**Robot vacuum and mop cleaner: product brief**

**Who and why**
- For a consumer brand that sells floor care to flats and small houses and has its products made under contract.
- Its buyers want hard floors and short carpet swept, vacuumed and damp-wiped daily, unattended.

**Volume and cost**
- 60,000 a year.
- Factory cost at most 80 US dollars; shelf price 249.

**Size and mass**
- Passes under furniture 100 mm off the floor.
- At most 400 mm across with the mop fitted, soft bristles aside; it turns on the spot within that.
- At most 3.5 kg, empty.

**Performance**
- 1.6 hours a charge on hard floor, at a mean draw of 21 W.
- Travels at 0.25 m/s or more.
- Suction 0.01 bar.
- Holds at least 0.4 litre of dust and 0.15 litre of water.
- Sweeps right up to a wall that it follows.
- Crosses 6 mm sills with the mop off.

**Safety**
- Stops when it pushes furniture with 8 N.
- Does not drive off stairs.
- Keeps fingers off the fan while the dust container is out.
- Floor water stays away from the electrics.

**Use**
- Dust is emptied from above, without tools and with the mop still on.
- Whatever winds up hair at the suction mouth comes out without tools.
- The mop goes on and off by hand.

**Must fit**
- The brand's dock: two 19 V contacts 70 mm apart, 55 mm inside the front edge, meeting faces 11.5 mm above the floor.
- The brand's 19 V charger, plug 5.5 x 2.1 mm.
- The brand's replacement filter, 96 x 50 x 15 mm.

**The maker**
- A plastics moulder that also assembles small appliances.
- Assembly is by hand with electric screwdrivers; there is no automated line.
- The tool budget is tight: every extra mould has to be argued for.

## Design

**What has to fit under 100 mm**

The body has to turn on the spot inside 400 mm. A D-shaped body 350 wide cleans corners better, but its front corners sweep a circle of about 495. I take a round body of 350. With the mop 13 proud at the rear it is 363 long and sweeps 376.

Dust has to come out from above with the mop on, so a bin that draws out rearward loses: the tank is in its way. The bin sits in the middle under a hinged lid, with the fan behind it and the roller ahead. The battery lies ahead of the roller and balances the water. In height, the pack ends at 50.5, the main board lies at 58 and the deck's underside is at 80. The lid peaks at about 88.

**Energy**

21 W for 1.6 h is 33.6 Wh. Eight lithium iron phosphate cells, four in series, give 12.8 V x 2.8 Ah = 35.8 Wh. Four ordinary lithium-ion cells would be lighter, but fully charged they stand at 16.8 V, 40% above the 12 V motors that I want to run straight from the pack.

**Driving, and the sill**

At 3.0 kg the robot weighs 29 N. I allow 3 N for rolling on carpet and 5 N for cloth and brushes, so 4 N a wheel. On a 70 mm tyre that is 0.14 N m; I rate the drive at 0.15. A 3 W brushed motor at 4,700 rpm gives 6.1 mN m. Through 60 to 1 in three spur stages, at about 73%, it needs 3.4. A worm at 40% would need 6.25, more than the motor has. The wheel turns at 4,700 / 60 = 78 rpm, and 78 x 0.22 m is 17 m a minute, or 0.29 m/s.

The roller's guard lies only 6 above the floor. If it rests on a ridge, fixed wheels may hang in the air, so each wheel's gear case is also a suspension arm. It swings about its own motor's axis, so the motor stays put and its leads only twist by 22 degrees. The wheel drops 55.8 x sin 22° = 21 mm. A tension spring of about 8.5 N on a 36 mm lever presses the wheel down with 5.5 N. At rated torque the arm stays on its upper stop if the wheel carries (0.306 + 0.15) / 0.0558 = 8.2 N. With about 5 N on the caster each wheel has about 12 N, less what the cloth takes. At peak torque it takes 12.7 N, so the body may rise; how far stays open, and a lower current limit would hold it down.

On a 6 mm sill the tyre's contact lies 19.6 ahead of the axle, so climbing takes 12 x 0.0196 = 0.24 N m, against an estimated short peak of 0.4. It also needs a grip of 19.6 / 29 = 0.68, hence a treaded TPE tyre, moulded over an ABS hub. Two skids beside the caster lift the nose first and leave its 30 mm roller about 4 to climb.

The arms are glass-filled nylon, since they are journal, gear case and lever in one. The axle is turned stainless steel, in sintered bronze bushes.

**One set of gears for five gear cases**

The cost aim and the tool budget meet here. The side brushes use the wheel drive's pinion, first gear and second gear, and only the last gear differs: 32 to 1, about 160 rpm. The roller drive uses the first gear too. So three moulds make 13 of the gears. Acetal runs against nylon on plain steel pins. For the same reason every motor but the fan's is a plain brushed one.

**Sweeping and suction**

The roller's tufts run on a radius of 20.3 with the axis 18.5 up, so the floor bends them by 1.8. They form a chevron that feeds dirt to the duct in the middle. A 10 W motor through 6.67 to 1 turns it at 1,200 rpm. An idler carries the drive up to the motor, which lies above the roller's housing. The housing is fixed; a floating one would follow carpet better, but adds pieces. The roller's core is sawn from extruded ABS tube, which saves a long mould core. Its guard hooks in at the front and has two finger latches at the rear.

Each side brush stands 110 off the centre line and sweeps a radius of about 68, so its tips end 3 outside the flank.

The fan runs for the whole of every cleaning, so it gets a brushless motor. A 48 mm impeller at 14,000 rpm has a tip speed of 35 m/s; 1.2 x 35² is 1.5 kPa at the ideal limit, and I need 1.0. So small a fan gives about 0.6 of the limit at best, 0.9 kPa, so the motor is one for 16,000 rpm: 40 m/s, and 1.2 x 40² = 1.92 kPa at the limit. The draw grows with the cube of the speed, from 15 W to 15 x (16 / 14)³ = 22 W. On hard floor the battery spares at best 35.8 / 1.6 - 21 = 1.4 W, so the controller holds the fan at 14,000 there and keeps full speed for carpet, which it knows by the roller motor's higher current. Four bars cross the inlet. The air leaves through the right-hand vents by a moulded duct.

**Water without a pump**

A pump costs money and takes a lead into the wet zone. Instead, felt wicks feed the cloth and a duckbill valve closes the breather. On a level floor the water's head is at most 34 mm, 0.33 kPa, and the valve opens at 0.5, so water leaves only as the cloth draws it. The ABS tank is welded ultrasonically to its plate. The plate hangs on two ramped catches; pulling it off should take about 20 N, still to be tested.

**Feeling its way**

The bumper slides back 3 mm on four acetal bushes and can rock, so a knock on one shoulder works that side's microswitch. The switch trips at about 2 mm, where the two springs together give 2 x 0.29 x 7 = 4.1 N. One cliff sensor looks down ahead of the caster and one outside each wheel.

**Moulds**

At 60,000 a year nearly every plastic piece is injection moulded, with walls of about 2 to 2.5 and draft. Chassis, bottom cover and outer shells are PC-ABS, for knocks; most inner housings are cheaper ABS. The skin is split so that each piece leaves its mould: the rear shell is drawn rearward, the bumper forward, the top frame upward. Gaskets are die-cut foam. Cells, motors, bronze bushes, sensors, valve, membrane, filters and screws are bought.

**Leads, assembly, service**

The main board lies flat with its sockets round the edge. The leads to the rear run high along both sides of the bin well, through a fork on each side, and come down only toward their ends. The rocker switch is in the battery's plus lead, so it cuts every drive.

Wheel arms, roller drive, brush drives, fan and caster are built on the bench. Cliff sensors, caster and roller drive go into the chassis first, then the wheel modules under their housings, brush drives, fan and duct, the infrared obstacle sensors, main board, rear shell and bin. The top's two leads have slack in loops, so they can be plugged in while it is held clear. Top, rear shell and chassis share screws driven from below. The bumper, bottom cover, battery, roller, guard, brushes and mop follow.

**Check against the brief**

- Height: met, about 88 of 100.
- Width: met, 363 long and 376 swept, of 400.
- Mass: to be weighed; estimated at 3.0 kg.
- Run time: missed at the drives' listed currents. 21 W would give 35.8 / 21 = 1.7 h, but fan, roller and brushes take (1.2 + 0.8 + 0.2) x 12.8 = 28 W before the wheels: 1.3 h at best. The draw is to be tested; unless it proves far lower, the pack must grow past 28 x 1.6 = 45 Wh, since fan and brushes alone take 18 of the 22 W that this one can give for 1.6 h.
- Speed: met at the motor's rated speed, 0.29 m/s against 0.25.
- Suction: to be tested on carpet, missed on hard floor. At full speed the fan gives 0.6 x 1.92 = 1.15 kPa at best, and 0.52 of the limit is enough; a charge then lasts 35.8 / (28 + 7.4) = 1.0 h at best. On hard floor, at 14,000 rpm, it gives 0.9 kPa at best, since the battery has no more to spare; only a larger pack lets it run faster there.
- Dust: 0.4 litre isn't shown. There is about 0.45 beside and ahead of the filter, but only 0.2 below the inlet's lower edge; how far it fills before the dust blocks the inlet is to be tested, and may call for a higher inlet.
- Water: met, about 0.18 litre for the 0.15 asked.
- Wall: to be tested. The tips reach only 3 past the flank, so the robot has to follow the wall that closely; if it can't, the bristles must be longer.
- Sill: to be tested; it hangs on tyre grip, and the roller's guard, 6 above the floor, slides over a 6 mm sill with nothing to spare. A narrow sill may also catch the side brushes' soft hubs, which hang to 3 above the floor. Whichever catches has to sit higher. With the mop on, the robot is for level floors.
- Push: to be tested; springs 4.1 N, plus switches and friction. Above 8 N it needs softer springs.
- Stairs: to be tested. No sensor looks down at the rear, so it may only back over floor it has just crossed.
- Fingers: met. Three bars would leave gaps of 6.3, which stop an adult's finger but not a toddler's, which can be as thin as 5.6. With four, (30 - 4 x 1.6) / 5 makes the gaps 4.7, at a little cost in suction.
- Water and electrics: to be tested. The leads run high, but the speaker's sound holes go through the floor above the mop's front edge. A waterproof acoustic membrane, glued over them under the speaker, closes them; it costs one more bought piece and a little loudness. The windows for the mop's catches and pegs, near the reed sensors, have no seal yet and need raised rims.
- Emptying and roller by hand: met. The mop needs no tool either, but its pull is to be tested. A side brush still needs a screwdriver.
- Dock, plug, filter: met. The pads lie 70 apart, 175 - 120 = 55 inside the edge and 11.5 up; the socket is 5.5 x 2.1, the filter 96 x 50 x 15.
- Cost: not costed, so neither the 80 dollars nor the tool budget is shown; some fifty moulded pieces are still to be priced and argued for. Shared gears, brushed motors, the sawn core and the missing pump serve it.

design.py (build123d, millimetres) builds the pieces and their assembly, and ends with product, the parts list, where each made piece names the folder of its shop programs. Its other words: bodies: what moves as one, the first standing still; joins: how the copies of a body hold; joints: a tree, each at 0 in the pose drawn; stops: copies that meet at the end of a range; couples: gears, screws, belts and cables; followers: pushed along until they touch; rolls: how it runs on the floor; springs: their two ends; cables: drawn only; order: each copy with the way it comes from, and how far; show: about six seconds of the product at work; along: threaded on before the wire is fixed; limbs: a latch, tab or flap that bends as part of its piece; yearly: how many are made in a year; spec: the ratings, loads, sizes and flows of such a product; drives: what moves each axis; tools: tool points with their payload. Part 1 of 4:

FILE: design.py
"""Round robot vacuum with a clip-on mop tank. Forward is +y, the robot's right is +x."""
import functools
import math

from build123d import *


# Mouldings
WALL, THIN, DRAFT, SHUT_OFF, SEAM = 2.5, 2, 0.75, 4, 0.3  # SHUT_OFF: the lean of edges where the halves of a mould shut on each other
BOSS, PILOT, CLEAR, HEAD = 6, 2.3, 3.3, 7  # for 2.9 thread-forming screws
SMALL_BOSS, SMALL_PILOT, SMALL_CLEAR = 4.8, 1.7, 2.5  # for 2.2 thread-forming screws
INNER_R, OUTER_R, ROOT_R, SMALL_R = THIN / 2, 1.5 * THIN, 0.8, 0.6  # inside and outside of a corner between walls; roots of ribs and bosses, and of small ones
SIDES = (1, -1)  # right, left

# Body: three arcs from the hem over the widest line to the ring
BODY_R, WIDE_Z, FLANK_R, FLANK_ANGLE, SHOULDER_R, TUCK_R = 175, 42, 56, 23, 36, 28
HEM_R, HEM_Z = 165.5, 22.8
RING_R, RING_IN, DECK_Z, DECK_T = 144, 137.2, 82.5, WALL
STRIPE_REAR, STRIPE_FRONT, STRIPE_FLARE, STRIPE_DRAFT = -18.5, 12, 25, 1.5
VENT_X, VENT_ZS, VENT_H = (28, 93.5), (44, 52.5, 61), 4.4
CAP_D, CAP_BEARING, CAP_Z = 18, 45.5, 64
ROCKER_X, ROCKER_Z, ROCKER_Y = 10.5, 42, -169.5
JACK_X, JACK_Z, JACK_Y = -7.5, 41, -172

# Top
TOP_Z, LID_R, LID_EDGE_Z = 87.7, 136.5, 84.5
DISC_R, DISC_Y, DISC_RISE, DISC_FADE_Y = 89, -40, 1.3, 42
WAVE_REAR, WAVE_FRONT, WAVE_TURN_X = (56.5, 100, 7), (62.5, 107, 20), 55  # y in the middle, radius there, y at the ends
LID_GAP, GRIP_HALF, GRIP_Y, GRIP_Z, GRIP_TOP = 1, 30, -156, 84.3, 86
SHIELD = ((0, 97, 15), (11.5, 123, 3), (-11.5, 123, 3))
SHIELD_Z, CAMERA_Y, EYE_Y = 83.8, 119, 88
HINGE_X, HINGE_Y, HINGE_Z, HINGE_T, HINGE_PIN, NECK_R, NECK_W, LID_OPEN = 24, 69, 82, 10, 3.5, 17.6, 4.2, 95
KEYS = ((-42, 85), (-26, 85), (26, 85), (42, 85))
KEY_BOARD_Z, KEY_SCREWS, CAMERA_Z = 75, ((-34, 100), (34, 100)), 75
CAMERA_SCREWS = ((-10.5, CAMERA_Y), (10.5, CAMERA_Y))

# Mop tank
TANK_R, TANK_IN, TANK_FOOT_R, TANK_HALF, TANK_FRONT, TANK_CORNER = 188, 175.8, 143, 152, -80.5, 12
TANK_Z, TANK_TOP, NOTCH_Z, NOTCH_HALF, BREATHER = 5.5, 39, 25.5, (23, 28), (-133, -123.5)
PLATE_Z, PLATE_TOP, PLATE_FRONT, CLOTH_T = 3, 5, -56, 3.5
DIRECTOR = (0.8, TANK_Z - PLATE_TOP)  # the energy director's foot and height; the tank is drawn standing on it, and sinks onto the plate in the weld
FILLER_R, FILLER_BEARING, FILLER_Z, FILLER_D, TETHER = 163, 50, 12, 12, 15
VALVE_D, VALVE_Z = 4.6, TANK_TOP - THIN  # the breather's valve holds the water back until the cloth draws it
WICKS, LATCHES, TANK_PEGS = ((-102, -123), (-33, -158), (33, -158), (102, -123)), ((62, -112), (-62, -112)), ((84, -98), (-84, -98))
TAPE, TAPE_XS, TAPE_Y, TAPE_R, TAPE_BEARING = (60, 16, 1), (-96, -32, 32, 96), -68, 168, 25.5  # four along the cloth's leading edge, two at its rear

# Chassis
FLOOR_Z, FLOOR_T, FLOOR_R, RIM_R, RIM_Z = 12, 3, 148, 165, 22.4
FLOOR_TOP, FLOOR_FILLET = FLOOR_Z + FLOOR_T, 1.2
LUG_Z = 66
REAR_POSTS, FRONT_POSTS = ((21, -133), (-21, -133), (101, -86), (-101, -86)), ((80, 73), (-80, 73))
BATTERY, BATTERY_Y, DOOR_SCREWS = (131, 37, 37), 85, ((76, 92), (-76, 92))
BATTERY_ROOF, BATTERY_LEAD, BATTERY_CONTACT = 52, (0, 43), (15, 8)
CONTACT_XS, CONTACT_AHEAD = (-6, 0, 6), 5  # the contacts lie ahead of the pack's middle, so that a pack put in the wrong way round meets none
CONTACT_W, PACK_PAD_W = 1.5, 4  # a contact is narrower than the gap between the pack's pads, so it cannot bridge two
CONTACT_Y = BATTERY_Y + CONTACT_AHEAD
COMB_X, COMB_Y, COMB_Z = (83, 100), -8, 59  # the fork on each side that holds the leads under the deck
BOARD_Z, BOARD_T, BOARD_SCREWS = 58, 1.6, ((56, 82), (-56, 82), (22, 122), (-22, 122))
BOARD_PROPS = ((66, 101, BATTERY_ROOF), (85, 85, FLOOR_Z), (45, 123, FLOOR_Z))  # x, y, foot: posts that take the push on the plugs
PADS, PAD_SIZE, PAD_T = ((35, 120), (-35, 120)), (15, 20), 0.5
SPEAKER, SPEAKER_EAR = (-114, -58), 18
COVER_SCREWS, COVER_Y = ((52, 112), (-52, 112), (95, 74), (-95, 74)), 48
REEDS, MOP_MAGNET, BIN_MAGNET = ((62, -88), (-62, -88)), (56, -88), (-62, -71)  # the mop's magnet stands under one end of its reed, the bin's lies beside the other
BIN_MAGNET_D = 10  # it works its reed through the walls of the bin and the well
LID_MAGNET, BIN_CATCHES = (0, -118), ((55, -16), (-55, -16))  # two pairs of magnets hold the bin down on its gasket
RIBS = (((75.5, -78), REAR_POSTS[2], 46), (REAR_POSTS[2], (114.6, -97.6), 31), (REAR_POSTS[0], (23, -149), 30), (REAR_POSTS[0], (13, -120), 27),
        ((75.5, -32), (105, -32), 30), ((52, -83.4), (52, -141.7), 24))  # from, to, top
CROSS_RIB = (REAR_POSTS[0], (52, -133), 22)

# Bumper and sensors
BUMP, GUIDES, TONGUE_Z, GUIDE_ROOF = 3, ((33, 151), (-33, 151), (133.5, 82), (-133.5, 82)), 24.75, 26.4
GUIDE_SHANK, RIM_RELIEF = 3, 0.6  # the tongues ride on the bushes' flanges, and the hem passes over the chassis's rim, which is so much lower in front
BUMP_ROCK = round(math.degrees(BUMP / 2 / GUIDES[2][0]), 2)  # a knock on one side pushes that shoulder back, while the other stays on its stop
BUMP_GAP = (2.4, 1.7)  # between ring and bumper: all round, and so much more ahead
BUMP_SPRING_X, BUMP_SPRING_Y, BUMP_SPRING_Z, BUMP_SPRING_L = 51, 141, 33, 14
BUMP_SWITCH, FINGER = (134, 65), (5, 8.8)  # on each wheel housing; the finger lays the leaf down to 5.8 from the holes; it trips at 6.8
RAIL_X, RAIL_Y, RAIL_Z = 159.3, 26, 28  # after a knock from the side has worked the switch, a rail lands on the wheel housing's boss
WINDOW_Z, WINDOW_Y = (38, 54), 70
CLIFFS = ((0, 156.5, 16.5, 0), (154.5, 16, 16.5, -90), (-154.5, 16, 16.5, -90))  # x, y, z of the face, turn: one ahead of the caster, one outside each wheel
RANGER_R, RANGER_Z, RANGER_BEARINGS = 146.5, 46, (0, 14, -14)
SWITCH_PITCH, SWITCH_PEG, SWITCH_PILOT, LEAF_PIVOT, LEAF_ANGLE = 6.5, 1.9, 1.6, (-5.6, 5.3), 16

# Gears as (module, teeth, shift), and their levels above the motor's face
PINION, FIRST_WHEEL, FIRST_PINION = (0.5, 12, 0.3), (0.5, 48, -0.3), (0.6, 12, 0.3)
SECOND_WHEEL, SECOND_PINION, AXLE_GEAR = (0.6, 48, -0.3), (0.8, 12, 0.3), (0.8, 45, -0.3)
BRUSH_GEAR, IDLER, ROLLER_GEAR = (0.8, 24, -0.3), (0.6, 40, -0.3), (0.6, 20, 0.3)
BACKLASH, PIN_D, PIN_BORE = 0.2, 2, 2.2  # teeth and pins run in a silicone grease that ABS bears, in all five gear cases
LEVELS, CASE_H, ROLLER_CASE_H = ((3, 6), (6.7, 10), (10.9, 15.3)), 16, 11.2


def centres(a, b):
    return a[0] * (a[1] + b[1]) / 2


def polar(r, angle, x=0, y=0):
    return x + r * math.cos(math.radians(angle)), y + r * math.sin(math.radians(angle))


FIRST_X = centres(PINION, FIRST_WHEEL)
SECOND_X = FIRST_X + centres(FIRST_PINION, SECOND_WHEEL)

# Drive wheels: each arm swings about its motor's axis
TYRE_D, TYRE_W, HUB_D, TREADS, AXLE_D, AXLE_FLAT = 70, 18, 60, 18, 6, 2.3
ARM_X, ARM_L, AXLE_Z, DROP = 126.5, SECOND_X + centres(SECOND_PINION, AXLE_GEAR), TYRE_D / 2, 22
ARM_OUTLINE, ARM_SCREWS = ((0, 0, 15), (ARM_L, 0, 21.5)), ((23, 16), (23, -16), (ARM_L + 22.5, 0))
WHEEL_Z = -1.5 - TYRE_W / 2
LEVER_L, LEVER_W, LEVER_T, SLEEVE_D, STUB_D = 36, 7, 3, 28.4, 8
LEVER_X, ANCHOR_Y, HOOD_ROOF = ARM_X + CASE_H - LEVER_T / 2, -31, AXLE_Z + 21.5
HOOD_SCREWS, DROP_SWITCH = ((98.5, -22), (154.5, 30), (112, 78)), (136, 34.7)
AXLE_ENDS, AXLE_FLATS = (-12, 18.5), (-1.3, 10.9)

# Side brushes
BRUSH_AT, BRUSH_HEADING, BRUSH_MOTOR_Z = (110, 97), -38, 41
BRUSH_X, BRUSH_SEAT_Z = SECOND_X + centres(SECOND_PINION, BRUSH_GEAR), BRUSH_MOTOR_Z - CASE_H - THIN
BRUSH_OUTLINE = ((0, 0, 15), (SECOND_X, 0, 17.7), (BRUSH_X, 0, 13))
BRUSH_CASE_SCREWS, BRUSH_MOUNTS = ((24, 15.5), (24, -15.5)), ((-10.5, 0), (BRUSH_X + 14, 0))
BRISTLE_ROOT, BRISTLE_Z, BRISTLE_L, BRISTLE_SLOPE = 13, 6.8, 55, 10  # the tips sweep a radius of 68, which ends 3 outside the flank
SHAFT_D, HEX = 8, 6

# Roller and its drive
ROLLER_Y, ROLLER_Z, ROLLER_HALF, CORE_D, CORE_BORE, CORE_HALF = 35, 18.5, 75, 20, 13, 71
TUFTS, TUFT_D, TUFT_ROOT, TUFT_L, TUFT_HALF = 16, 3, CORE_BORE / 2 + 0.3, 13.5, 58  # the tips run on a radius of 20.3, so the floor bends them by 1.8
TUNNEL_R, TUNNEL_ENDS, ROLLER_CASE_X = 21.5, (-82, 73.6), 75.7
TRAIN = (70, 100, 45)  # headings from the roller to the idler, the first gear and the motor
IDLER_AT = polar(centres(ROLLER_GEAR, IDLER), TRAIN[0])
ROLLER_FIRST_AT = polar(centres(IDLER, FIRST_PINION), TRAIN[1], *IDLER_AT)
ROLLER_MOTOR_AT = polar(FIRST_X, TRAIN[2], *ROLLER_FIRST_AT)
ROLLER_OUTLINE = ((0, 0, 10), (*IDLER_AT, 15.4), (*ROLLER_MOTOR_AT, 15), (*ROLLER_FIRST_AT, 15.4))
ROLLER_CASE_SCREWS, ROLLER_FEET, FOOT_Z = ((-12, 18), (-6, 47), (26, 29)), (-14.5, 14.5), 7.4
TUNNEL_SCREWS = tuple((s * x, ROLLER_Y + y) for s in SIDES for x, y in ((55, -25.5), (70, 25.5)))  # the front ones stand clear of the battery bay
TUNNEL_SINK = 1.5  # their heads lie clear of the guard
GUARD_Z, GUARD_REAR, GUARD_FRONT, GUARD_SLOT = 6, ROLLER_Y - 31, ROLLER_Y + 31, (ROLLER_Y - 19.5, ROLLER_Y + 18.5)
GUARD_HOOK_X, GUARD_LATCH_X, GUARD_LATCH_Y, GUARD_PEG = 89, 42, -1, (93, 11)  # it hooks in at the front, and two finger latches hold its rear edge
DUCT_HALF, MOUTH_Y, MOUTH_Z = 30, (0, 17), 39  # the mouth leans at 45 degrees

# Dust bin and fan
BIN_HALF, BIN_REAR, BIN_FRONT, BIN_KNEE, BIN_TOP = 70, -80, 19, -5, 70
GASKET_T, GASKET_GAP, FILTER, FILTER_Y, MESH_T = 3, 2, (96, 15, 50), -67.4, 3
FILTER_SEAL = (6, 4)  # the foam frame's width and thickness; the bin's drafted rear wall presses it to between 2.4 and 3
HOOK_X, HOOK_Z = BIN_HALF + 1.55, BIN_TOP - 12  # the cover's two hooks, which a finger pulls outward
HANDLE_Y, HANDLE_Z, HANDLE_HALF, HANDLE_L = -30, 75, 55, 40
BIN_GATE = (0, -40)  # the chassis has a dimple under it
FAN_Y, FAN_Z, FAN_H, INLET_D, IMPELLER_D, BLADES = -81.7, 44.5, 18, 30, 48, 9
SCROLL, FAN_FEET, FAN_FOOT_Z = (-3, 2.8, 30.2), (-44, 44), 12
SCROLL_SCREWS = tuple(polar(SCROLL[2] + 4, a, *SCROLL[:2]) for a in (135, 225, 325))
GRILLE_PITCH, GRILLE_BAR = 6.32, 1.6  # four bars with gaps of 4.7 keep fingers, a toddler's too, from the impeller while the bin is out
EXHAUST_WALL, EXHAUST_FLOOR, EXHAUST_SCREWS = 1.6, (58.5, 41.5), ((42, -133), (68, -128))  # the floor's height at the scroll and at the vents
FOAM, FOAM_X, FOAM_Y = (40, 38.5, 6), 58, -116

# Caster
CASTER_Y, CASTER_D, CASTER_W, TRAIL, CASTER_POCKET, CASTER_ROOF = 128, 30, 11, 5, 42, 39
STEM_D, STEM_Z, SOCKET_TOP = 4, 32, 50
GROOVE_D, GROOVE_Z, GROOVE_W = 3.2, SOCKET_TOP - 0.2, 1.4  # a rubber washer on the socket lies in the groove, and keeps the caster in until a hand pulls it out
SKID_X, SKID_Z = 24.5, 4  # two skids lift the nose onto a sill, and leave the caster 4 to climb


# Sketch and feature helpers
def outline(*points):
    """A polygon; a third number rounds that corner."""
    face = Face(Wire.make_polygon([p[:2] for p in points]))
    for x, y, r in (p for p in points if len(p) > 2 and p[2]):
        face = face.fillet_2d(r, [face.vertices().sort_by_distance((x, y, 0))[0]])
    return face


def rect(x0, x1, y0, y1, r=0):
    return outline((x0, y0, r), (x1, y0, r), (x1, y1, r), (x0, y1, r))


def around(x, y, wide, long, r=0):
    return rect(x - wide / 2, x + wide / 2, y - long / 2, y + long / 2, r)


def disc(x, y, d):
    return Face(Wire.make_circle(d / 2, Plane((x, y, 0))))


def hexagon(flats):
    return outline(*(polar(flats / math.sqrt(3), 60 * k) for k in range(6)))


def path(*points):
    """A closed outline of lines; a pair of points is an arc through the first to the second."""
    edges, here = [], points[0]
    for p in (*points[1:], points[0]):
        if isinstance(p[0], tuple):
            edges.append(Edge.make_three_point_arc(here, *p))
            p = p[1]
        elif math.dist(here, p) > 1e-6:
            edges.append(Edge.make_line(here, p))
        here = p
    return Face(Wire(edges))


def belt(circles, inset=0):
    """The outline round circles (x, y, r) that are listed anticlockwise."""
    ring = [(x, y, r - inset) for x, y, r in circles]
    normals = [math.degrees(math.atan2(b[1] - a[1], b[0] - a[0]) - math.acos((a[2] - b[2]) / math.dist(a[:2], b[:2]))) for a, b in zip(ring, ring[1:] + ring[:1])]
    points = []
    for (x, y, r), a, b in zip(ring, normals[-1:] + normals, normals):
        points += [polar(r, a, x, y), (polar(r, a + (b - a) % 360 / 2, x, y), polar(r, b, x, y))]
    return path(*points)


def merged(*faces):
    return faces[0].fuse(*faces[1:]).clean().faces()[0]


def prism(face, z0, z1, draft=DRAFT):
    """An extrusion that narrows by the draft on its way from z0 to z1."""
    solid = Solid.extrude(face.moved(Pos(0, 0, z0)), (0, 0, z1 - z0))
    flanks = [f for f in solid.faces() if abs(f.normal_at().Z) < 0.5]
    return solid.draft(flanks, Plane((0, 0, z0), z_dir=(0, 0, z1 - z0)), draft) if draft else solid


def plate(face, z0, z1):
    return prism(face, z0, z1, 0)


def rib(face, root, tip, draft=DRAFT):
    """A drafted extrusion that has the face at its tip."""
    return prism(face, tip, root, -draft)


def pin(x, y, z0, z1, d):
    return Solid.make_cylinder(d / 2, abs(z1 - z0), Plane((x, y, min(z0, z1))))


def post(x, y, root, tip, d, draft=DRAFT):
    """A drafted round post, d across at its tip."""
    high = abs(tip - root)
    return Solid.make_cone(d / 2 + high * math.tan(math.radians(draft)), d / 2, high, Plane((x, y, root), z_dir=(0, 0, tip - root)))


def turned(section, x=0, y=0):
    """A section (r, z) revolved about an upright axis."""
    return Solid.revolve(section.moved(Plane.XZ.location), 360, Axis.Z).moved(Pos(x, y))


def bush_seat(x, y, floor, mouth, d):
    """A bore that grips at its floor and is drafted from there to its mouth."""
    land = floor + math.copysign(min(2.8, abs(mouth - floor) / 4), mouth - floor)
    return turned(outline((0, floor), (d / 2, floor), (d / 2, land), (d / 2 + abs(mouth - land) / 90, mouth), (0, mouth)), x, y)


def lead_in(x, y, z, d, way, size=0.4):
    """The chamfer at the mouth of a hole that opens up (way = 1) or down (-1)."""
    return Solid.make_cone(d / 2 + size, d / 2 - 0.1, size + 0.1, Plane((x, y, z), z_dir=(0, 0, -way)))


def along_x(solid):
    """Lays a solid drawn as (y, z, x) into the body's frame."""
    return solid.moved(Plane.YZ.location)


def along_y(solid):
    """Lays a solid drawn as (x, z, -y) into the body's frame."""
    return solid.moved(Plane.XZ.location)


def fuse(*solids):
    add(list(solids))


def cut(*solids):
    add(list(solids), mode=Mode.SUBTRACT)


def keep(solid):
    add(solid, mode=Mode.INTERSECT)


def blend(radius, *solids):
    """Adds features, and rounds the inside corners where they meet the piece."""
    fuse(*solids)
    fillet(edges(Select.NEW), radius)


def corners(solid, inside=False):
    """The sharp outside edges of a solid, or the inside ones."""
    normals = {}
    for face in solid.faces():
        for edge in face.edges():
            normals.setdefault(edge, []).append(face.normal_at(edge @ 0.5))
    return [edge for edge, ways in normals.items() if ways[0].get_angle(ways[-1]) > 5 and (ways[0].cross(ways[-1]).dot(edge % 0.5) < 0) == inside]


def rounded(solid, radius, open_at):
    """A body with its outside edges rounded, but for those at the level where the piece is open."""
    return solid.fillet(radius, [edge for edge in corners(solid) if abs((edge @ 0.5).Z - open_at) > 0.01])


def common(a, b):
    return max(a.intersect(b).solids(), key=lambda s: s.volume)


def both(*solids):
    """The features of the right side, and their mirror images."""
    return [*solids, *(s.mirror(Plane.YZ) for s in solids)]


def spot(place, x=0, y=0, z=0):
    return tuple((place * Pos(x, y, z)).position)


# Where the modules sit
ARM_AT = [Plane((s * ARM_X, ARM_L, AXLE_Z), (0, -1, 0), (s, 0, 0)).location for s in SIDES]
BRUSH_WAY = polar(1, BRUSH_HEADING)
BRUSH_MOTOR_AT = polar(-BRUSH_X, BRUSH_HEADING, *BRUSH_AT)
BRUSH_DRIVE_AT = [Plane((s * BRUSH_MOTOR_AT[0], BRUSH_MOTOR_AT[1], BRUSH_MOTOR_Z), (s * BRUSH_WAY[0], BRUSH_WAY[1], 0), (0, 0, -1)).location for s in SIDES]
ROLLER_DRIVE_AT = Plane((ROLLER_CASE_X, ROLLER_Y, ROLLER_Z), (0, 1, 0), (1, 0, 0)).location
ROLLER_AT = ROLLER_DRIVE_AT * Pos(0, 0, -ROLLER_CASE_X)
FAN_AT = Plane((0, FAN_Y, FAN_Z), (1, 0, 0), (0, -1, 0)).location
MOUTH_AT = Plane((0, sum(MOUTH_Y) / 2, MOUTH_Z + sum(MOUTH_Y) / 2), (1, 0, 0), (0, -1, 1)).location
CLIFF_AT = [Pos(x, y, z) * Rot(0, 0, turn) for x, y, z, turn in CLIFFS]
CLIFF_SCREWS = [spot(at, 11, 0, 8) for at in CLIFF_AT]
RANGER_AT = [*(Rot(0, 0, -b) * Pos(0, RANGER_R, RANGER_Z) for b in RANGER_BEARINGS), *(Pos(s * BRUSH_AT[0], BRUSH_AT[1], RANGER_Z) * Rot(0, 0, -s * math.degrees(math.atan2(*BRUSH_AT))) for s in SIDES)]
REED_AT = [Pos(x, y, FLOOR_TOP + 2) * Rot(0, 0, 90 - math.copysign(90, x)) for x, y in REEDS]
FILLER_AT = Rot(0, 0, -FILLER_BEARING) * Pos(0, -FILLER_R, FILLER_Z)
TAPE_AT = [*(Pos(x, TAPE_Y, PLATE_Z) for x in TAPE_XS), *(Rot(0, 0, s * TAPE_BEARING) * Pos(0, -TAPE_R, PLATE_Z) for s in SIDES)]
SWITCH_SPOTS = [(s * x, y, HOOD_ROOF + THIN, s) for x, y in (BUMP_SWITCH, DROP_SWITCH) for s in SIDES]
SWITCH_AT = [Pos(x, y, z + 2.9) * Rot(0, 90 - 90 * s, 0) for x, y, z, s in SWITCH_SPOTS]
CAP_TILT = math.degrees(math.asin((CAP_Z - WIDE_Z) / FLANK_R))
CAP_R = polar(FLANK_R, CAP_TILT, BODY_R - FLANK_R)[0]
CAP_AT = [Rot(0, 0, s * CAP_BEARING) * Pos(0, -CAP_R, CAP_Z) * Rot(90 - CAP_TILT, 0, 0) for s in SIDES]


# The skin
def skin_section(inset=0):
    flank, tuck = (BODY_R - FLANK_R, WIDE_Z), (BODY_R - TUCK_R, WIDE_Z)
    shoulder = polar(FLANK_R - SHOULDER_R, FLANK_ANGLE, *flank)
    arcs = [[polar(r - inset, a, *centre) for a in (a0, (a0 + a1) / 2, a1)] for r, a0, a1, centre in ((TUCK_R, -65, 0, tuck), (FLANK_R, 0, FLANK_ANGLE, flank), (SHOULDER_R, FLANK_ANGLE, 90, shoulder))]
    return path((0, arcs[0][0][1]), arcs[0][0], *((mid, end) for _, mid, end in arcs), (0, arcs[2][2][1]))


@functools.cache
def skin(inset=0):
    return turned(skin_section(inset))


def wall_section():
    hem = outline((0, 0), (HEM_R + 10, 0), (HEM_R + 10, HEM_Z), (HEM_R, HEM_Z), (HEM_R, 30), (RING_IN, 30), (RING_IN, 90), (0, 90))
    return skin_section().cut(skin_section(WALL), hem).faces()[0]


def ring_plan(grow=0, ahead=0):
    """The red ring with its two stripes, as a solid that narrows downward."""
    r, points = RING_R + grow, []
    for y, flare, way in ((STRIPE_REAR - grow, STRIPE_FLARE - grow, -1), (STRIPE_FRONT + grow, 4 - grow, 1)):
        cy = y + way * flare
        cx, a = math.sqrt((r + flare) ** 2 - cy ** 2), math.degrees(math.asin(cy / (r + flare)))
        points.append((polar(r, a), polar(flare, way * 225 + a / 2, cx, cy), (cx, y), (BODY_R + 5, y)))
    (a, b, c, d), (e, f, g, h) = points
    left = lambda p: (-p[0], p[1])
    face = path(a, (b, c), d, h, g, (f, e), ((0, r), left(e)), (left(f), left(g)), left(h), left(d), left(c), (left(b), left(a)), ((0, -r), a))
    return prism(face, 86.5, 15, STRIPE_DRAFT).moved(Pos(0, ahead))


CROWN_R = (LID_R ** 2 + (TOP_Z - LID_EDGE_Z) ** 2) / (2 * (TOP_Z - LID_EDGE_Z))


def crown(inset=0):
    """All that lies under the top's shallow sphere."""
    hub = TOP_Z - CROWN_R
    at = lambda x: (x, hub + math.sqrt((CROWN_R - inset) ** 2 - x * x))
    axis = Axis((0, 0, hub), (1, 0, 0))
    return Solid.revolve(path((-160, 60), (160, 60), at(160), (at(0), at(-160))).moved(Plane.XZ.location).rotate(axis, -3.2), 6.4, axis)


def dome(inset=0, radius=LID_R + 3, edge_r=0):
    top = common(crown(inset), pin(0, 0, 75, 95, 2 * radius))
    return top.fillet(edge_r, top.faces().sort_by(Axis.Z)[-1].edges()) if edge_r else top


def behind(wave, ahead=0):
    """All that lies behind an edge of the silver wave, moved ahead by so much."""
    top, r, end = wave
    turn = math.degrees(math.asin(WAVE_TURN_X / r))
    knee = polar(r, 90 - turn, 0, top - r)
    chord = math.degrees(math.atan2(knee[1] - end, LID_R - knee[0]))
    back = math.dist(knee, (LID_R, end)) / 2 / math.sin(math.radians(turn - chord))
    hub = polar(back, 90 - turn, *knee)
    a, b, c = (polar(back - ahead, 270 - t, *hub) for t in (turn, chord, 2 * chord - turn - 2))
    left = lambda p: (-p[0], p[1])
    return path((c[0], -160), c, (b, a), ((0, top + ahead), left(a)), (left(b), left(c)), (-c[0], -160))


def shell_lug(x, y):
    tongue = along_y(rib(around(x, LUG_Z + WALL / 2, 12, WALL - 0.2), BODY_R, -y - 6, 0.5))
    return common(tongue, skin(1))


def make_rear_shell():
    with BuildPart() as shell:
        revolve(wall_section().moved(Plane.XZ.rotated((0, 0, 180)).location), Axis.Z, 180)
        cut(ring_plan(SEAM))
        flat = outline((-RING_R + 10, GRIP_Z - 0.1), (-RING_R + 10, 90), (GRIP_Y, 90), (GRIP_Y, GRIP_Z - 0.5))
        cut(along_x(plate(flat, -GRIP_HALF - 0.5, GRIP_HALF + 0.5)))  # room under the lid's grip
        with BuildSketch(Plane.XZ.offset(120)):
            with Locations(*((s * sum(VENT_X) / 2, z) for s in SIDES for z in VENT_ZS)):
                SlotOverall(VENT_X[1] - VENT_X[0], VENT_H)
        extrude(amount=60, mode=Mode.SUBTRACT)
        cut(*(pin(0, 0, 5, -8, CAP_D).moved(at * Rot(0, 0, 90)) for at in CAP_AT))
        fuse(*(shell_lug(x, y) for x, y in REAR_POSTS))
        cut(*(pin(x, y, LUG_Z - 2, LUG_Z + 5, CLEAR + 0.3) for x, y in REAR_POSTS))
        # pocket for the rocker switch, window and boss for the charging socket
        fuse(common(along_y(rib(around(ROCKER_X, ROCKER_Z, 18.5, 20.5, 2), BODY_R, -ROCKER_Y - 1.5, 2)), skin(1)),
             common(along_y(post(JACK_X - 9, JACK_Z, BODY_R, -JACK_Y - 8, SMALL_BOSS)), skin(1)))
        cut(along_y(rib(around(ROCKER_X, ROCKER_Z, 14.5, 16.6, 0.8), BODY_R + 2, -ROCKER_Y, 4)),
            along_y(plate(around(ROCKER_X, ROCKER_Z, 9, 13.6), 160, BODY_R)),
            along_y(plate(around(JACK_X, JACK_Z, 9.5, 11, 1), 160, BODY_R + 2)),
            along_y(pin(JACK_X - 9, JACK_Z, 160, -JACK_Y, SMALL_PILOT)))
    return shell.part


def make_side_cap():
    at = CAP_AT[0]
    plug, flange = common(pin(0, 0, -5.5, 1, CAP_D - 0.5).moved(at), skin()), common(pin(0, 0, -5.5, 0, CAP_D + 4).moved(at), skin(WALL + 0.05))
    with BuildPart() as cap:
        add(plug.fuse(flange).moved(at.inverse()))
        cut(post(0, 0, -6, -2.4, CAP_D - 4.5, 2))
    return cap.part


def window_band(grow):
    low, high = WINDOW_Z[0] - grow, WINDOW_Z[1] + grow
    ring = turned(outline((165, low + 0.5), (180, low - 0.25), (180, high + 0.25), (165, high - 0.5)))
    return common(ring, plate(rect(-190, 190, WINDOW_Y - grow, 190), 20, 70))


def guide_slot(x, y, z0, z1):
    """The front slots guide the nose; those at the shoulders are wider, so that the bumper can rock, and stop it."""
    wide, long = (6.4, 6.8) if y == GUIDES[0][1] else (7.8, 6.1)
    return plate(around(x, y + BUMP / 2, wide, long + BUMP, 3), z0, z1)


def make_bumper():
    with BuildPart() as bumper:
        revolve(wall_section().moved(Plane.XZ.location), Axis.Z, 180)
        cut(ring_plan(*BUMP_GAP))
        # recess for the infrared window, with a port for each sensor
        fuse(common(window_band(3), turned(skin_section(1).cut(skin_section(4)).faces()[0])))
        cut(window_band(0).cut(skin(1.7)))
        cut(*(along_y(prism(around(spot(at, 0, 25)[0], RANGER_Z, 13, 9, 2), -BODY_R - 2, -100, 0.75)) for at in RANGER_AT))
        # guide tongues, spring seats, switch fingers and side rails
        fuse(*(common(along_y(rib(around(x, TONGUE_Z, 11.2, WALL - 0.2), -BODY_R, 5 - y, 0.5)), skin(1.2)) for x, y in GUIDES))
        ribs, seat = [], -BUMP_SPRING_Y - BUMP_SPRING_L
        for s in SIDES:
            ribs += [rib(around(s * BUMP_SPRING_X, BUMP_SPRING_Z, 1.8, 7), -BODY_R, seat), rib(around(s * (BUMP_SWITCH[0] + FINGER[0]), HOOD_ROOF + THIN + 2.9, 1.8, 4), -110, -BUMP_SWITCH[1] - FINGER[1]),
                     rib(around(s * (RAIL_X + 8), RAIL_Z, 16, THIN), -70, -RAIL_Y, 0.5)]
            fuse(along_y(rib(around(s * BUMP_SPRING_X, BUMP_SPRING_Z, 1.4, 4.2), seat - 10, seat + 4)).intersect(skin(1)).solids()[0])
        fuse(*(common(along_y(r), skin(2)) for r in ribs))
        cut(*(guide_slot(x, y, HEM_Z - 1, GUIDE_ROOF + 0.5) for x, y in GUIDES))
    return bumper.part


def make_bumper_window():
    with BuildPart() as window:
        revolve(skin_section(0.03).cut(skin_section(1.62)).faces()[0].moved(Plane.XZ.location), Axis.Z, 180)
        keep(window_band(-0.4))
    return window.part


def bin_opening(grow=0):
    return rect(-BIN_HALF - 5 - grow, BIN_HALF + 5 + grow, BIN_REAR - 3 - grow, BIN_FRONT + 4 + grow, 6 + grow)


def bin_skirt():
    return prism(bin_opening(THIN), DECK_Z - 1, 50.5)


def skirt_notches():
    return [rib(rect(-42, 64, BIN_REAR - 10, BIN_REAR + 5), 45, DECK_Z - DECK_T, 3), rib(rect(-40, 40, BIN_FRONT - 5, BIN_FRONT + 10), 45, 61, 3)]


def stripe_room():
    """The room behind a stripe, straight from front to back so that a slide can leave it."""
    return common(along_y(plate(skin_section(3.3), -60, 60)).moved(Rot(0, 0, -1.5)), plate(rect(HEM_R - 3, 200, -40, 40), 20, 80))


def make_top_frame():
    under = DECK_Z - DECK_T
    with BuildPart() as frame:
        section = merged(wall_section(), rect(0, RING_IN + 2.3, under, DECK_Z), rect(RING_IN, RING_IN + 2.3, under, LID_EDGE_Z))
        revolve(section.moved(Plane.XZ.rotated((0, 0, 90)).location), Axis.Z)
        lining = common(plate(rect(HEM_R - 1.2, 200, -25, 20), HEM_Z, 80), skin(1)).cut(stripe_room())
        fuse(*both(*lining.solids()))
        keep(ring_plan())
        # notch for the lid's grip
        fuse(common(turned(rect(RING_IN + 1, RING_R - 0.1, under, LID_EDGE_Z - 0.5)), plate(rect(-GRIP_HALF - 2.5, GRIP_HALF + 2.5, -150, -125), 70, 90)))
        cut(rib(rect(-GRIP_HALF - 0.5, GRIP_HALF + 0.5, -150, -125), 90, DECK_Z, 2))
        # upper half of the bin well
        blend(FLOOR_FILLET, bin_skirt())
        cut(*skirt_notches())
        cut(prism(bin_opening(), DECK_Z + 0.1, 45))
        # screw posts and the bosses of the key board and the camera
        foot = LUG_Z + WALL
        blend(ROOT_R, *(post(x, y, under + 1, foot, BOSS + 0.5) for x, y in REAR_POSTS), *(post(x, y, under + 1, LUG_Z, BOSS + 0.5) for x, y in FRONT_POSTS),
              *(post(x, y, under + 1, KEY_BOARD_Z + BOARD_T, SMALL_BOSS) for x, y in KEY_SCREWS), *(post(x, y, under + 1, CAMERA_Z + BOARD_T, SMALL_BOSS) for x, y in CAMERA_SCREWS))
        fuse(*(rib(around(s * HINGE_X, HINGE_Y, HINGE_T + 12, 7.5, 1), under, HINGE_Z - 3.7, 3) for s in SIDES))
        cut(*(pin(x, y, LUG_Z - 1, under - 0.5, PILOT) for x, y in REAR_POSTS + FRONT_POSTS), *(pin(x, y, 70, DECK_Z + 1, SMALL_PILOT) for x, y in KEY_SCREWS + CAMERA_SCREWS))
        # pocket of the magnet that keeps the lid shut
        fuse(post(*LID_MAGNET, under, DECK_Z - 4.8, 9.4))
        cut(pin(*LID_MAGNET, DECK_Z - 3.1, DECK_Z + 1, 6.1))
        # hinge slots and troughs, ways for the keys, the lamp and the lens
        trough = path((HINGE_Y - 1.9, 84), (HINGE_Y - 1.9, HINGE_Z), ((HINGE_Y, HINGE_Z - 1.9), (HINGE_Y + 1.9, HINGE_Z)), (HINGE_Y + 1.9, 84))
        cut(*both(prism(at_hinge(0.4, -36, 5), DECK_Z + 0.1, 76, 1), prism(at_hinge(2.5, 3.3, 7.9), DECK_Z + 0.1, 76, 1), along_x(plate(trough, HINGE_X - HINGE_T / 2 - 4.3, HINGE_X + HINGE_T / 2 + 4.3))))
        cut(*(plate(around(x, y, 10, 10, 1), 78, 84) for x, y in KEYS), pin(0, CAMERA_Y, 78, 84, 9), pin(0, EYE_Y, 78, 84, 5))
    return frame.part


def at_hinge(beside, y0, y1):
    """A patch as wide as the right hinge and so much more on each side."""
    return rect(HINGE_X - HINGE_T / 2 - beside, HINGE_X + HINGE_T / 2 + beside, HINGE_Y + y0, HINGE_Y + y1)


def make_lid():
    shift = CROWN_R * DISC_RISE / (DISC_Y - DISC_R - DISC_FADE_Y)
    lift = ((DISC_FADE_Y - shift) ** 2 - DISC_FADE_Y ** 2) / (2 * CROWN_R)
    with BuildPart() as lid:
        add(dome(0, LID_R, 1.2))
        # the raised disc, which fades out toward the wave
        fuse(common(turned(path((0, 83), (DISC_R + 2, 83), ((DISC_R, 86.5), (DISC_R - 3.5, 90)), (0, 90)), 0, DISC_Y), crown().moved(Pos(0, shift, lift))))
        cut(dome(WALL), pin(0, 0, 70, DECK_Z, 300))
        keep(plate(behind(WAVE_REAR, -LID_GAP / 2), 70, 95))
        cut(dome(1.4).cut(plate(behind(WAVE_REAR, -1.4), 70, 95)))  # rebate that swings past the wave
        # tab under the grip, seat of the magnet's keeper and sockets for the hinges
        fuse(pin(*LID_MAGNET, DECK_Z + 0.1, 84, 12))
        cut(pin(*LID_MAGNET, DECK_Z, DECK_Z + 0.9, 9.1))
        fuse(common(plate(rect(-GRIP_HALF + 3, GRIP_HALF - 3, -150, -125), DECK_Z, GRIP_Z), turned(rect(LID_R - 4, RING_R - 1.5, 80, 90))))
        fuse(*both(plate(at_hinge(1.7, -35.7, -20), DECK_Z + 0.5, 86)))
        cut(*both(plate(at_hinge(0.2, -34.2, -19), 80, HINGE_Z + 2.6)))  # 0.2 all round for the glue
    return lid.part


def grip_plan():
    end = -math.sqrt((LID_R + 0.1) ** 2 - GRIP_HALF ** 2)
    return path((GRIP_HALF, end), ((0, -LID_R - 0.1), (-GRIP_HALF, end)), (-GRIP_HALF, end - 6), ((0, GRIP_Y), (GRIP_HALF, end - 6)))


def grip_seat(inset=-SEAM, top=GRIP_Z):
    """All that lies under the shoulder and under a level."""
    return turned(skin_section(inset).cut(rect(-1, 200, top, 100)).faces()[0])


def make_lid_grip():
    """Flat where it meets the lid; from a crease it falls with the shoulder to a rounded lip."""
    with BuildPart() as grip:
        add(prism(grip_plan(), 80, 90, 1))
        keep(grip_seat(-2, GRIP_TOP))
        lip = grip.faces().filter_by(GeomType.CONE).sort_by(Axis.Y)[0]
        fillet([edge for edge in lip.edges() if edge.center().Z > 81 and edge.length > 5], 0.9)
        cut(grip_seat())
    return grip.part


def make_lid_hinge():
    """A gooseneck on two pins, with two pegs that stop it under the deck."""
    end, middle = 180 + LID_OPEN, NECK_R + NECK_W / 2
    peg = end + math.degrees(math.asin((HINGE_Z - DECK_Z + DECK_T + HINGE_PIN / 2) / middle))
    with BuildPart() as hinge:
        with BuildSketch() as gooseneck:
            add(path(polar(NECK_R, 173), (polar(NECK_R, 225), polar(NECK_R, peg)), (polar(NECK_W / 2, peg + 90, *polar(middle, peg)), polar(NECK_R + NECK_W, peg)),
                     (polar(NECK_R + NECK_W, 225), polar(NECK_R + NECK_W, 174))))
            add(rect(-34, -NECK_R - 1, -0.4, 2.6))
            with Locations(Rot(0, 0, end)):
                add(rect(0, middle, -2, 2))
            Circle(2.4)
        for s in SIDES:
            fuse(prism(gooseneck.face(), 0, s * HINGE_T / 2), post(0, 0, s * HINGE_T / 2, s * (HINGE_T / 2 + 4), HINGE_PIN), post(*polar(middle, peg), s * HINGE_T / 2, s * (HINGE_T / 2 + 2), HINGE_PIN - 0.05))
    return hinge.part


def make_wave():
    with BuildPart() as wave:
        add(dome(-0.1, LID_R, 0.8))
        cut(dome(1.9))
        foot = behind(WAVE_FRONT, -1.5).cut(behind(WAVE_REAR, 2)).faces().sort_by(SortBy.AREA)[-1]
        fuse(common(plate(foot, DECK_Z, 90), dome(1, LID_R - 2)))
        keep(plate(behind(WAVE_FRONT), DECK_Z - 0.5, 95))
        cut(plate(behind(WAVE_REAR, LID_GAP / 2), 70, 95), *both(plate(at_hinge(0.5, -30, 10), 80, HINGE_Z + 2.3)))
        cut(*both(plate(rect(LID_R - 0.6, 150, 0, 40), 70, 95)))  # flats for the gate
    return wave.part


def make_panel():
    with BuildPart() as panel:
        add(dome(0, LID_R, 0.8))
        cut(dome(THIN))
        # rib and pads that lie on the deck
        foot = behind(WAVE_FRONT, 3).cut(behind(WAVE_FRONT, 1.6)).faces().sort_by(SortBy.AREA)[-1]
        fuse(common(plate(foot, DECK_Z, 90), dome(1, LID_R - 2)), turned(rect(LID_R - 6, LID_R - 1, DECK_Z, DECK_Z + 1)), common(plate(belt(SHIELD, -1.5), DECK_Z, 90), dome(1)))
        cut(*both(plate(at_hinge(0.5, -30, 10), 80, HINGE_Z + 2.5)))
        fuse(*(plate(around(s * HINGE_X + k * (HINGE_T / 2 + 2.5), HINGE_Y, 2.5, 5), HINGE_Z + 2, 85.5) for s in SIDES for k in SIDES))
        cut(plate(behind(WAVE_FRONT, 0.2), 70, 95), plate(belt(SHIELD), SHIELD_Z, 95), pin(0, CAMERA_Y, 80, 90, 8), pin(0, EYE_Y, 80, 90, 3.2))
    return panel.part


def make_camera_inset():
    with BuildPart() as inset:
        extrude(belt(SHIELD, 0.4).moved(Pos(0, 0, SHIELD_Z)), 4, dir=(0, 0, 1))
        keep(crown(-0.1))
        cut(turned(outline((0, 83), (5.3, 83), (5.3, 84.85), (11, 85.6), (11, 86.5), (0, 86.5)), 0, CAMERA_Y), pin(0, EYE_Y, 80, 90, 5.2))
    return inset.part


def make_camera_window():
    with BuildPart() as window:
        Cylinder(4.85, 1.1, align=(Align.CENTER, Align.CENTER, Align.MIN))
    return window.part


def make_light_pipe():
    with BuildPart() as pipe:
        Cylinder(2.15, 2.5, align=(Align.CENTER, Align.CENTER, Align.MIN))
        fuse(post(0, 0, 0, -5, 2.9))
    return pipe.part


# The mop
def tank_body(inset=0):
    k, slope = inset, 0.47
    roof = lambda r: FLOOR_Z - 0.6 + slope * (r - FLOOR_R) - 1.1 * k
    low = TANK_Z - bool(k)
    section = outline((TANK_FOOT_R + k, low), (TANK_R - k, low), (TANK_R - 0.8 - k, TANK_TOP - k, 2.8 - k), (TANK_IN + 0.3 + k, TANK_TOP - k, 0.8), (TANK_IN + k, roof(TANK_IN + k), 1 + k), (TANK_FOOT_R + 0.2 + k, roof(TANK_FOOT_R + k)))
    right = [(TANK_HALF - k, 0), (TANK_HALF - 1 - k, TANK_TOP + 0.5 - k, 12 - k), (NOTCH_HALF[1] + k, TANK_TOP + 0.5 - k, 3.5 - k), (NOTCH_HALF[0] + 0.7 * k, NOTCH_Z - k, 3 + k)]
    front = outline(*right, *((-p[0], *p[1:]) for p in reversed(right)))
    plan = outline((-170, -200), (170, -200), (170, TANK_FRONT - 38 - 2 * k), (TANK_HALF - 3.5 - k / 2, TANK_FRONT - k, 6 - k), (3.5 + k / 2 - TANK_HALF, TANK_FRONT - k, 6 - k), (-170, TANK_FRONT - 38 - 2 * k))
    return common(common(common(turned(section), along_y(plate(front, 60, 200))), prism(plan, 0, 45, 2)), prism(mop_plan(k - 0.05, 0), TANK_Z - 1, 45, 1.3))


def mop_plan(inset, front=PLATE_FRONT):
    r, x = TANK_R - inset, TANK_HALF - inset
    y = -math.sqrt(r * r - x * x)
    face = path((x, y), (x, front - 29), (x - 16, front), (16 - x, front), (-x, front - 29), (-x, y), ((0, -r), (x, y)))
    return face.fillet_2d(TANK_CORNER, face.vertices())


def filler_well(grow=0):
    """A seat for the plug, and a pit beside it for the finger."""
    floor = outline((-30, 20), (-30, -grow), (7.5 - grow / 2, -grow), (9.5 - grow / 2, -2 - grow), (40, -2 - grow), (40, 20))
    return rounded(common(prism(belt(((-11, 0, 9 + grow), (21, 0, 9 + grow))), 14, -5, 2), along_y(plate(floor, -15, 15))), INNER_R + grow, 14).moved(FILLER_AT)


def make_tank():
    with BuildPart() as tank:
        add(tank_body())
        cut(rounded(tank_body(THIN), SMALL_R, TANK_Z - 1))
        # filler at the end that has the breather, which is held up for filling, with a peg for the plug's tether
        blend(SMALL_R, common(filler_well(THIN), tank_body(0.5)))
        cut(filler_well(), pin(0, 0, -3, 1, FILLER_D).moved(FILLER_AT))
        fuse(post(-TETHER, 0, 0, 2.5, 3).moved(FILLER_AT))
        # breather, over the socket of its valve
        fuse(common(post(*BREATHER, VALVE_Z + 1, VALVE_Z - 3, 9), tank_body(0.5)))
        cut(pin(*BREATHER, VALVE_Z - 4, VALVE_Z, VALVE_D - 0.1), plate(around(*BREATHER, 4, 1.2, 0.5), 30, 45))
    return tank.part


def weld_ridge(outer, inner, high, draft):
    """A closed ridge on the mop plate, between two distances from the edge of the tank's foot."""
    foot = tank_body().faces().sort_by(Axis.Z)[0].outer_wire().moved(Pos(0, 0, -TANK_Z))
    return prism(Face(foot.offset_2d(-outer)), PLATE_TOP, PLATE_TOP + high, draft).cut(prism(Face(foot.offset_2d(-inner)), PLATE_TOP, PLATE_TOP + high, -draft))


def latch_window(x, y):
    """The room under a barb, whose 45 degree ramp lets the mop be pulled off."""
    ramp = outline((y - 4, 0), (y + 2, 0), (y + 2, FLOOR_TOP - 1.95), (y - 0.8, FLOOR_TOP + 0.85), (y - 4, FLOOR_TOP + 0.85))
    return common(rib(rect(x - 5, x + 5, y - 2, y + 0.05), 0, FLOOR_TOP + 1, 3), along_x(plate(ramp, x - 8, x + 8)))


def make_mop_plate():
    with BuildPart() as base:
        extrude(mop_plan(0).moved(Pos(0, 0, PLATE_Z)), PLATE_TOP - PLATE_Z, dir=(0, 0, 1))
        # energy director under the middle of the tank's wall, which melts in the weld, and the tongue that sets the tank on it
        fuse(weld_ridge((THIN - DIRECTOR[0]) / 2, (THIN + DIRECTOR[0]) / 2, DIRECTOR[1], 30), weld_ridge(THIN + 0.2, THIN + 1.4, 1.5, 3))
        # raised recesses for the hook and loop tape, guide pegs and latches
        long, wide, thick = TAPE
        fuse(*(plate(around(0, 0, long + 5, wide + 5), THIN, 2 * thick + THIN).moved(at) for at in TAPE_AT))
        for x, y in TANK_PEGS:
            fuse(post(x, y, PLATE_TOP, FLOOR_Z, 9), post(x, y, FLOOR_Z, FLOOR_TOP + 1, 5.4, 3))
            cut(post(x, y, PLATE_Z, FLOOR_TOP - 0.5, 2.8, 2))
        for x, y in LATCHES:
            hook = outline((y - 0.7, PLATE_TOP), (y + 2.7, PLATE_TOP), (y + 1.3, FLOOR_TOP + 3), (y + 0.2, FLOOR_TOP + 3), (y - 0.7, FLOOR_TOP + 1.1))
            fuse(common(along_x(plate(hook, x - 6, x + 6)), prism(around(x, y, 9.6, 10), PLATE_TOP, 20, 1)))
            cut(latch_window(x, y))
        fuse(post(*MOP_MAGNET, PLATE_TOP, FLOOR_Z - 0.5, 9.4))
        cut(pin(*MOP_MAGNET, FLOOR_Z - 3.5, FLOOR_Z, 6.1), post(*MOP_MAGNET, PLATE_Z, FLOOR_Z - 5, 5.6, 2))
        cut(*(pin(x, y, 0, 10, 8) for x, y in WICKS), *(plate(around(0, 0, long + 1, wide + 1, 1), -1, 2 * thick).moved(at) for at in TAPE_AT))
    return base.part


def make_mop_cloth():
    """Drawn at its free thickness: the floor presses it by 0.5 against the plate and the wicks."""
    with BuildPart() as cloth:
        extrude(mop_plan(9, PLATE_FRONT - 2), CLOTH_T, dir=(0, 0, 1))
    return cloth.part


def make_wick():
    with BuildPart() as wick:
        Cylinder(4.2, 4, align=(Align.CENTER, Align.CENTER, Align.MIN))
    return wick.part


def make_tank_plug():
    """A cap with a pull tab, tethered by an eye."""
    r = FILLER_D / 2 + 0.2
    with BuildPart() as plug:
        with BuildSketch():
            Circle(r + 1.3)
            add([belt(((0, 0, 4.5), (15, 0, 4.5))), rect(-TETHER, 0, -2, 2), disc(-TETHER, 0, 6.5)])
            add(disc(-TETHER, 0, 2.8), mode=Mode.SUBTRACT)
        extrude(amount=1.5)
        fuse(turned(outline((r - 1.7, -3.5), (r - 0.4, -3.5), (r, -2.5), (r, 0), (r - 1.9, 0))))
    return plug.part


# The chassis and what is fixed to it
def well_plan(inset=0):
    k, r = inset, 4 - inset
    return outline((103.5 + k, -38.8 + k, r), (149.7 - k, -38.8 + k, r), (149.7 - k, 44 - k / 4, r + 1), (147.5 - k, 48 - k / 4, r + 1 + 2 * k), (147.5 - k, 73.7 - k, 6.5 - 1.5 * k), (103.5 + k, 73.7 - k, r - 0.6))


def pivot_seats():
    """The bores in which an arm's sleeve and stub turn, half in the chassis and half in the hood."""
    return [along_x(pin(ARM_L, AXLE_Z, 100, 108, SLEEVE_D + 0.1)), along_x(pin(ARM_L, AXLE_Z, 143, 151.3, STUB_D + 0.3))]


def guide_pad(x, y):
    return common(rib(rect(x - 8.6, x + 8.6, y - 10.5, y + 25), FLOOR_Z, GUIDE_ROOF + WALL), guide_front())


def guide_front():
    return post(0, 0, 5, 30, 322, 3)


def brush_mounts():
    return [spot(at, x, y)[:2] for at in BRUSH_DRIVE_AT for x, y in BRUSH_MOUNTS]


def battery_bay(grow=0):
    return around(0, BATTERY_Y, BATTERY[0] + 2 + 2 * grow, BATTERY[1] + 0.8 + 2 * grow, 1.5 + grow)


def caster_pocket(grow=0):
    """Round, and square where it shares the battery bay's wall."""
    r, wide = CASTER_POCKET / 2 + grow, 14 + grow
    face = merged(disc(0, CASTER_Y, 2 * r), rect(-wide, wide, CASTER_Y - r - 0.3 - grow, CASTER_Y, 1.5))
    return face.fillet_2d(4 - grow, [face.vertices().sort_by_distance((s * wide, CASTER_Y - math.sqrt(r * r - wide * wide), 0))[0] for s in SIDES])


def web(a, b, top):
    return rib(belt(((*a, 0.75), (*b, 0.75))), FLOOR_Z, top, 0.5)

def chassis_frame():
    """The floor with its walls and ribs, which are the same on both sides."""
    fence = common(turned(outline((149.9, FLOOR_Z), (152.1, FLOOR_Z), (151.8, 33), (150.2, 33))), plate(rect(-10, 160, -160, -37), 0, 40))
    half_well = outline((BIN_HALF + 4.6, 8, 0.7), (BIN_HALF + 4.6, BIN_REAR - 2.6, 1.8), (49, BIN_REAR - 2.6, 0.7), (49, BIN_REAR - 4.2, 0.7), (BIN_HALF + 6.2, BIN_REAR - 4.2, 3.4), (BIN_HALF + 6.2, 8, 0.7))
    cradle = rib(around(0, FAN_Y - FAN_H - 20, 30, 2, 0.7), FLOOR_Z, FAN_Z - 9).cut(along_y(pin(0, FAN_Z, 100, 140, 35.6)))
    fork = outline((BIN_HALF + 5.4, FLOOR_Z), (105, FLOOR_Z), (105, AXLE_Z - 2), (COMB_X[1] + 2.3, AXLE_Z - 2), (COMB_X[1] + 1.9, 79), (COMB_X[1] + 0.2, 79), (COMB_X[1], COMB_Z, 1), (COMB_X[0], COMB_Z, 1),
                   (COMB_X[0] - 0.2, 79), (COMB_X[0] - 4.5, 79), (COMB_X[0] - 4.8, 48), (BIN_HALF + 5.4, 48))
    guide = outline((38, BIN_KNEE + 0.2, 0.6), (BIN_HALF - 0.3, BIN_KNEE + 0.2, 1.5), (BIN_HALF - 0.3, BIN_REAR + 3, 0.6), (BIN_HALF + 1.2, BIN_REAR + 3, 0.6), (BIN_HALF + 1.2, BIN_KNEE + 1.7, 3), (38, BIN_KNEE + 1.7, 0.6))
    seat = outline(*((BUMP_SPRING_X + x, BUMP_SPRING_Y + y) for x, y in ((-4.8, -1.8), (4.8, -1.8), (4.8, 2), (3.3, 2), (3.3, -0.1), (-3.3, -0.1), (-3.3, 2), (-4.8, 2))))
    side_cliff, right = CLIFF_SCREWS[1], lambda spots: [(x, y) for x, y in spots if x > 0]
    with BuildPart() as frame:
        # the floor, which rises to the rim
        add(turned(outline((0, 5), (RIM_R, 5), (RIM_R, RIM_Z), (RIM_R - 0.6, RIM_Z), (FLOOR_R - 0.5, FLOOR_TOP, 5), (0, FLOOR_TOP))))
        # wheel well and the fence round the rear
        blend(INNER_R, fence, rib(well_plan(), FLOOR_Z, AXLE_Z, 0.5))
        # battery bay, lower half of the bin well, cradle of the fan's motor, hollow screw posts and caster pocket
        blend(FLOOR_FILLET, rounded(rib(battery_bay(2.2), FLOOR_Z, BATTERY_ROOF + 2.2), OUTER_R, FLOOR_Z), rib(half_well, FLOOR_Z, 50, 0.5), cradle, *(post(x, y, FLOOR_Z, LUG_Z, HEAD + 4) for x, y in right(REAR_POSTS + FRONT_POSTS)))
        blend(INNER_R, rounded(rib(caster_pocket(2.2), FLOOR_Z, CASTER_ROOF + 2.2), OUTER_R, FLOOR_Z))
        # stiffening ribs, the fork for the leads, and the guides of the bin
        blend(ROOT_R, *(web(*run) for run in RIBS))
        blend(ROOT_R, common(along_y(plate(fork, 0, 20)), rib(around(90, COMB_Y, 40, 1.5), FLOOR_Z, 80, 0.5)))
        blend(ROOT_R, *(rib(plan, FLOOR_Z, FLOOR_TOP + 5) for plan in (guide, rect(33, 45, BIN_REAR - 1.2, BIN_REAR + 0.3, 0.6))))
        # the hood's bosses are tied to the wheel well, so that the mould has no thin blade of steel there
        blend(ROOT_R, *(rib(belt(((x, y, BOSS / 2), (min(max(x, 105.5), 147.7), min(y, 71.7), 2.4))), FLOOR_Z, AXLE_Z, 0.5) for x, y in HOOD_SCREWS))
        # bumper guides, spring seat, the side brush drive's posts and the boss of the cliff sensor outside the wheel
        fuse(*(guide_pad(x, y) for x, y in right(GUIDES)))
        blend(SMALL_R, web(*CROSS_RIB), rib(seat, FLOOR_Z, BUMP_SPRING_Z + 4, 0.5), *(post(x, y, FLOOR_Z, BRUSH_SEAT_Z, HEAD + 4) for x, y in right(brush_mounts())),
              post(*side_cliff[:2], FLOOR_Z, side_cliff[2], SMALL_BOSS, 0.5))
        split(bisect_by=Plane.YZ)
        mirror(about=Plane.YZ)
    return frame.part
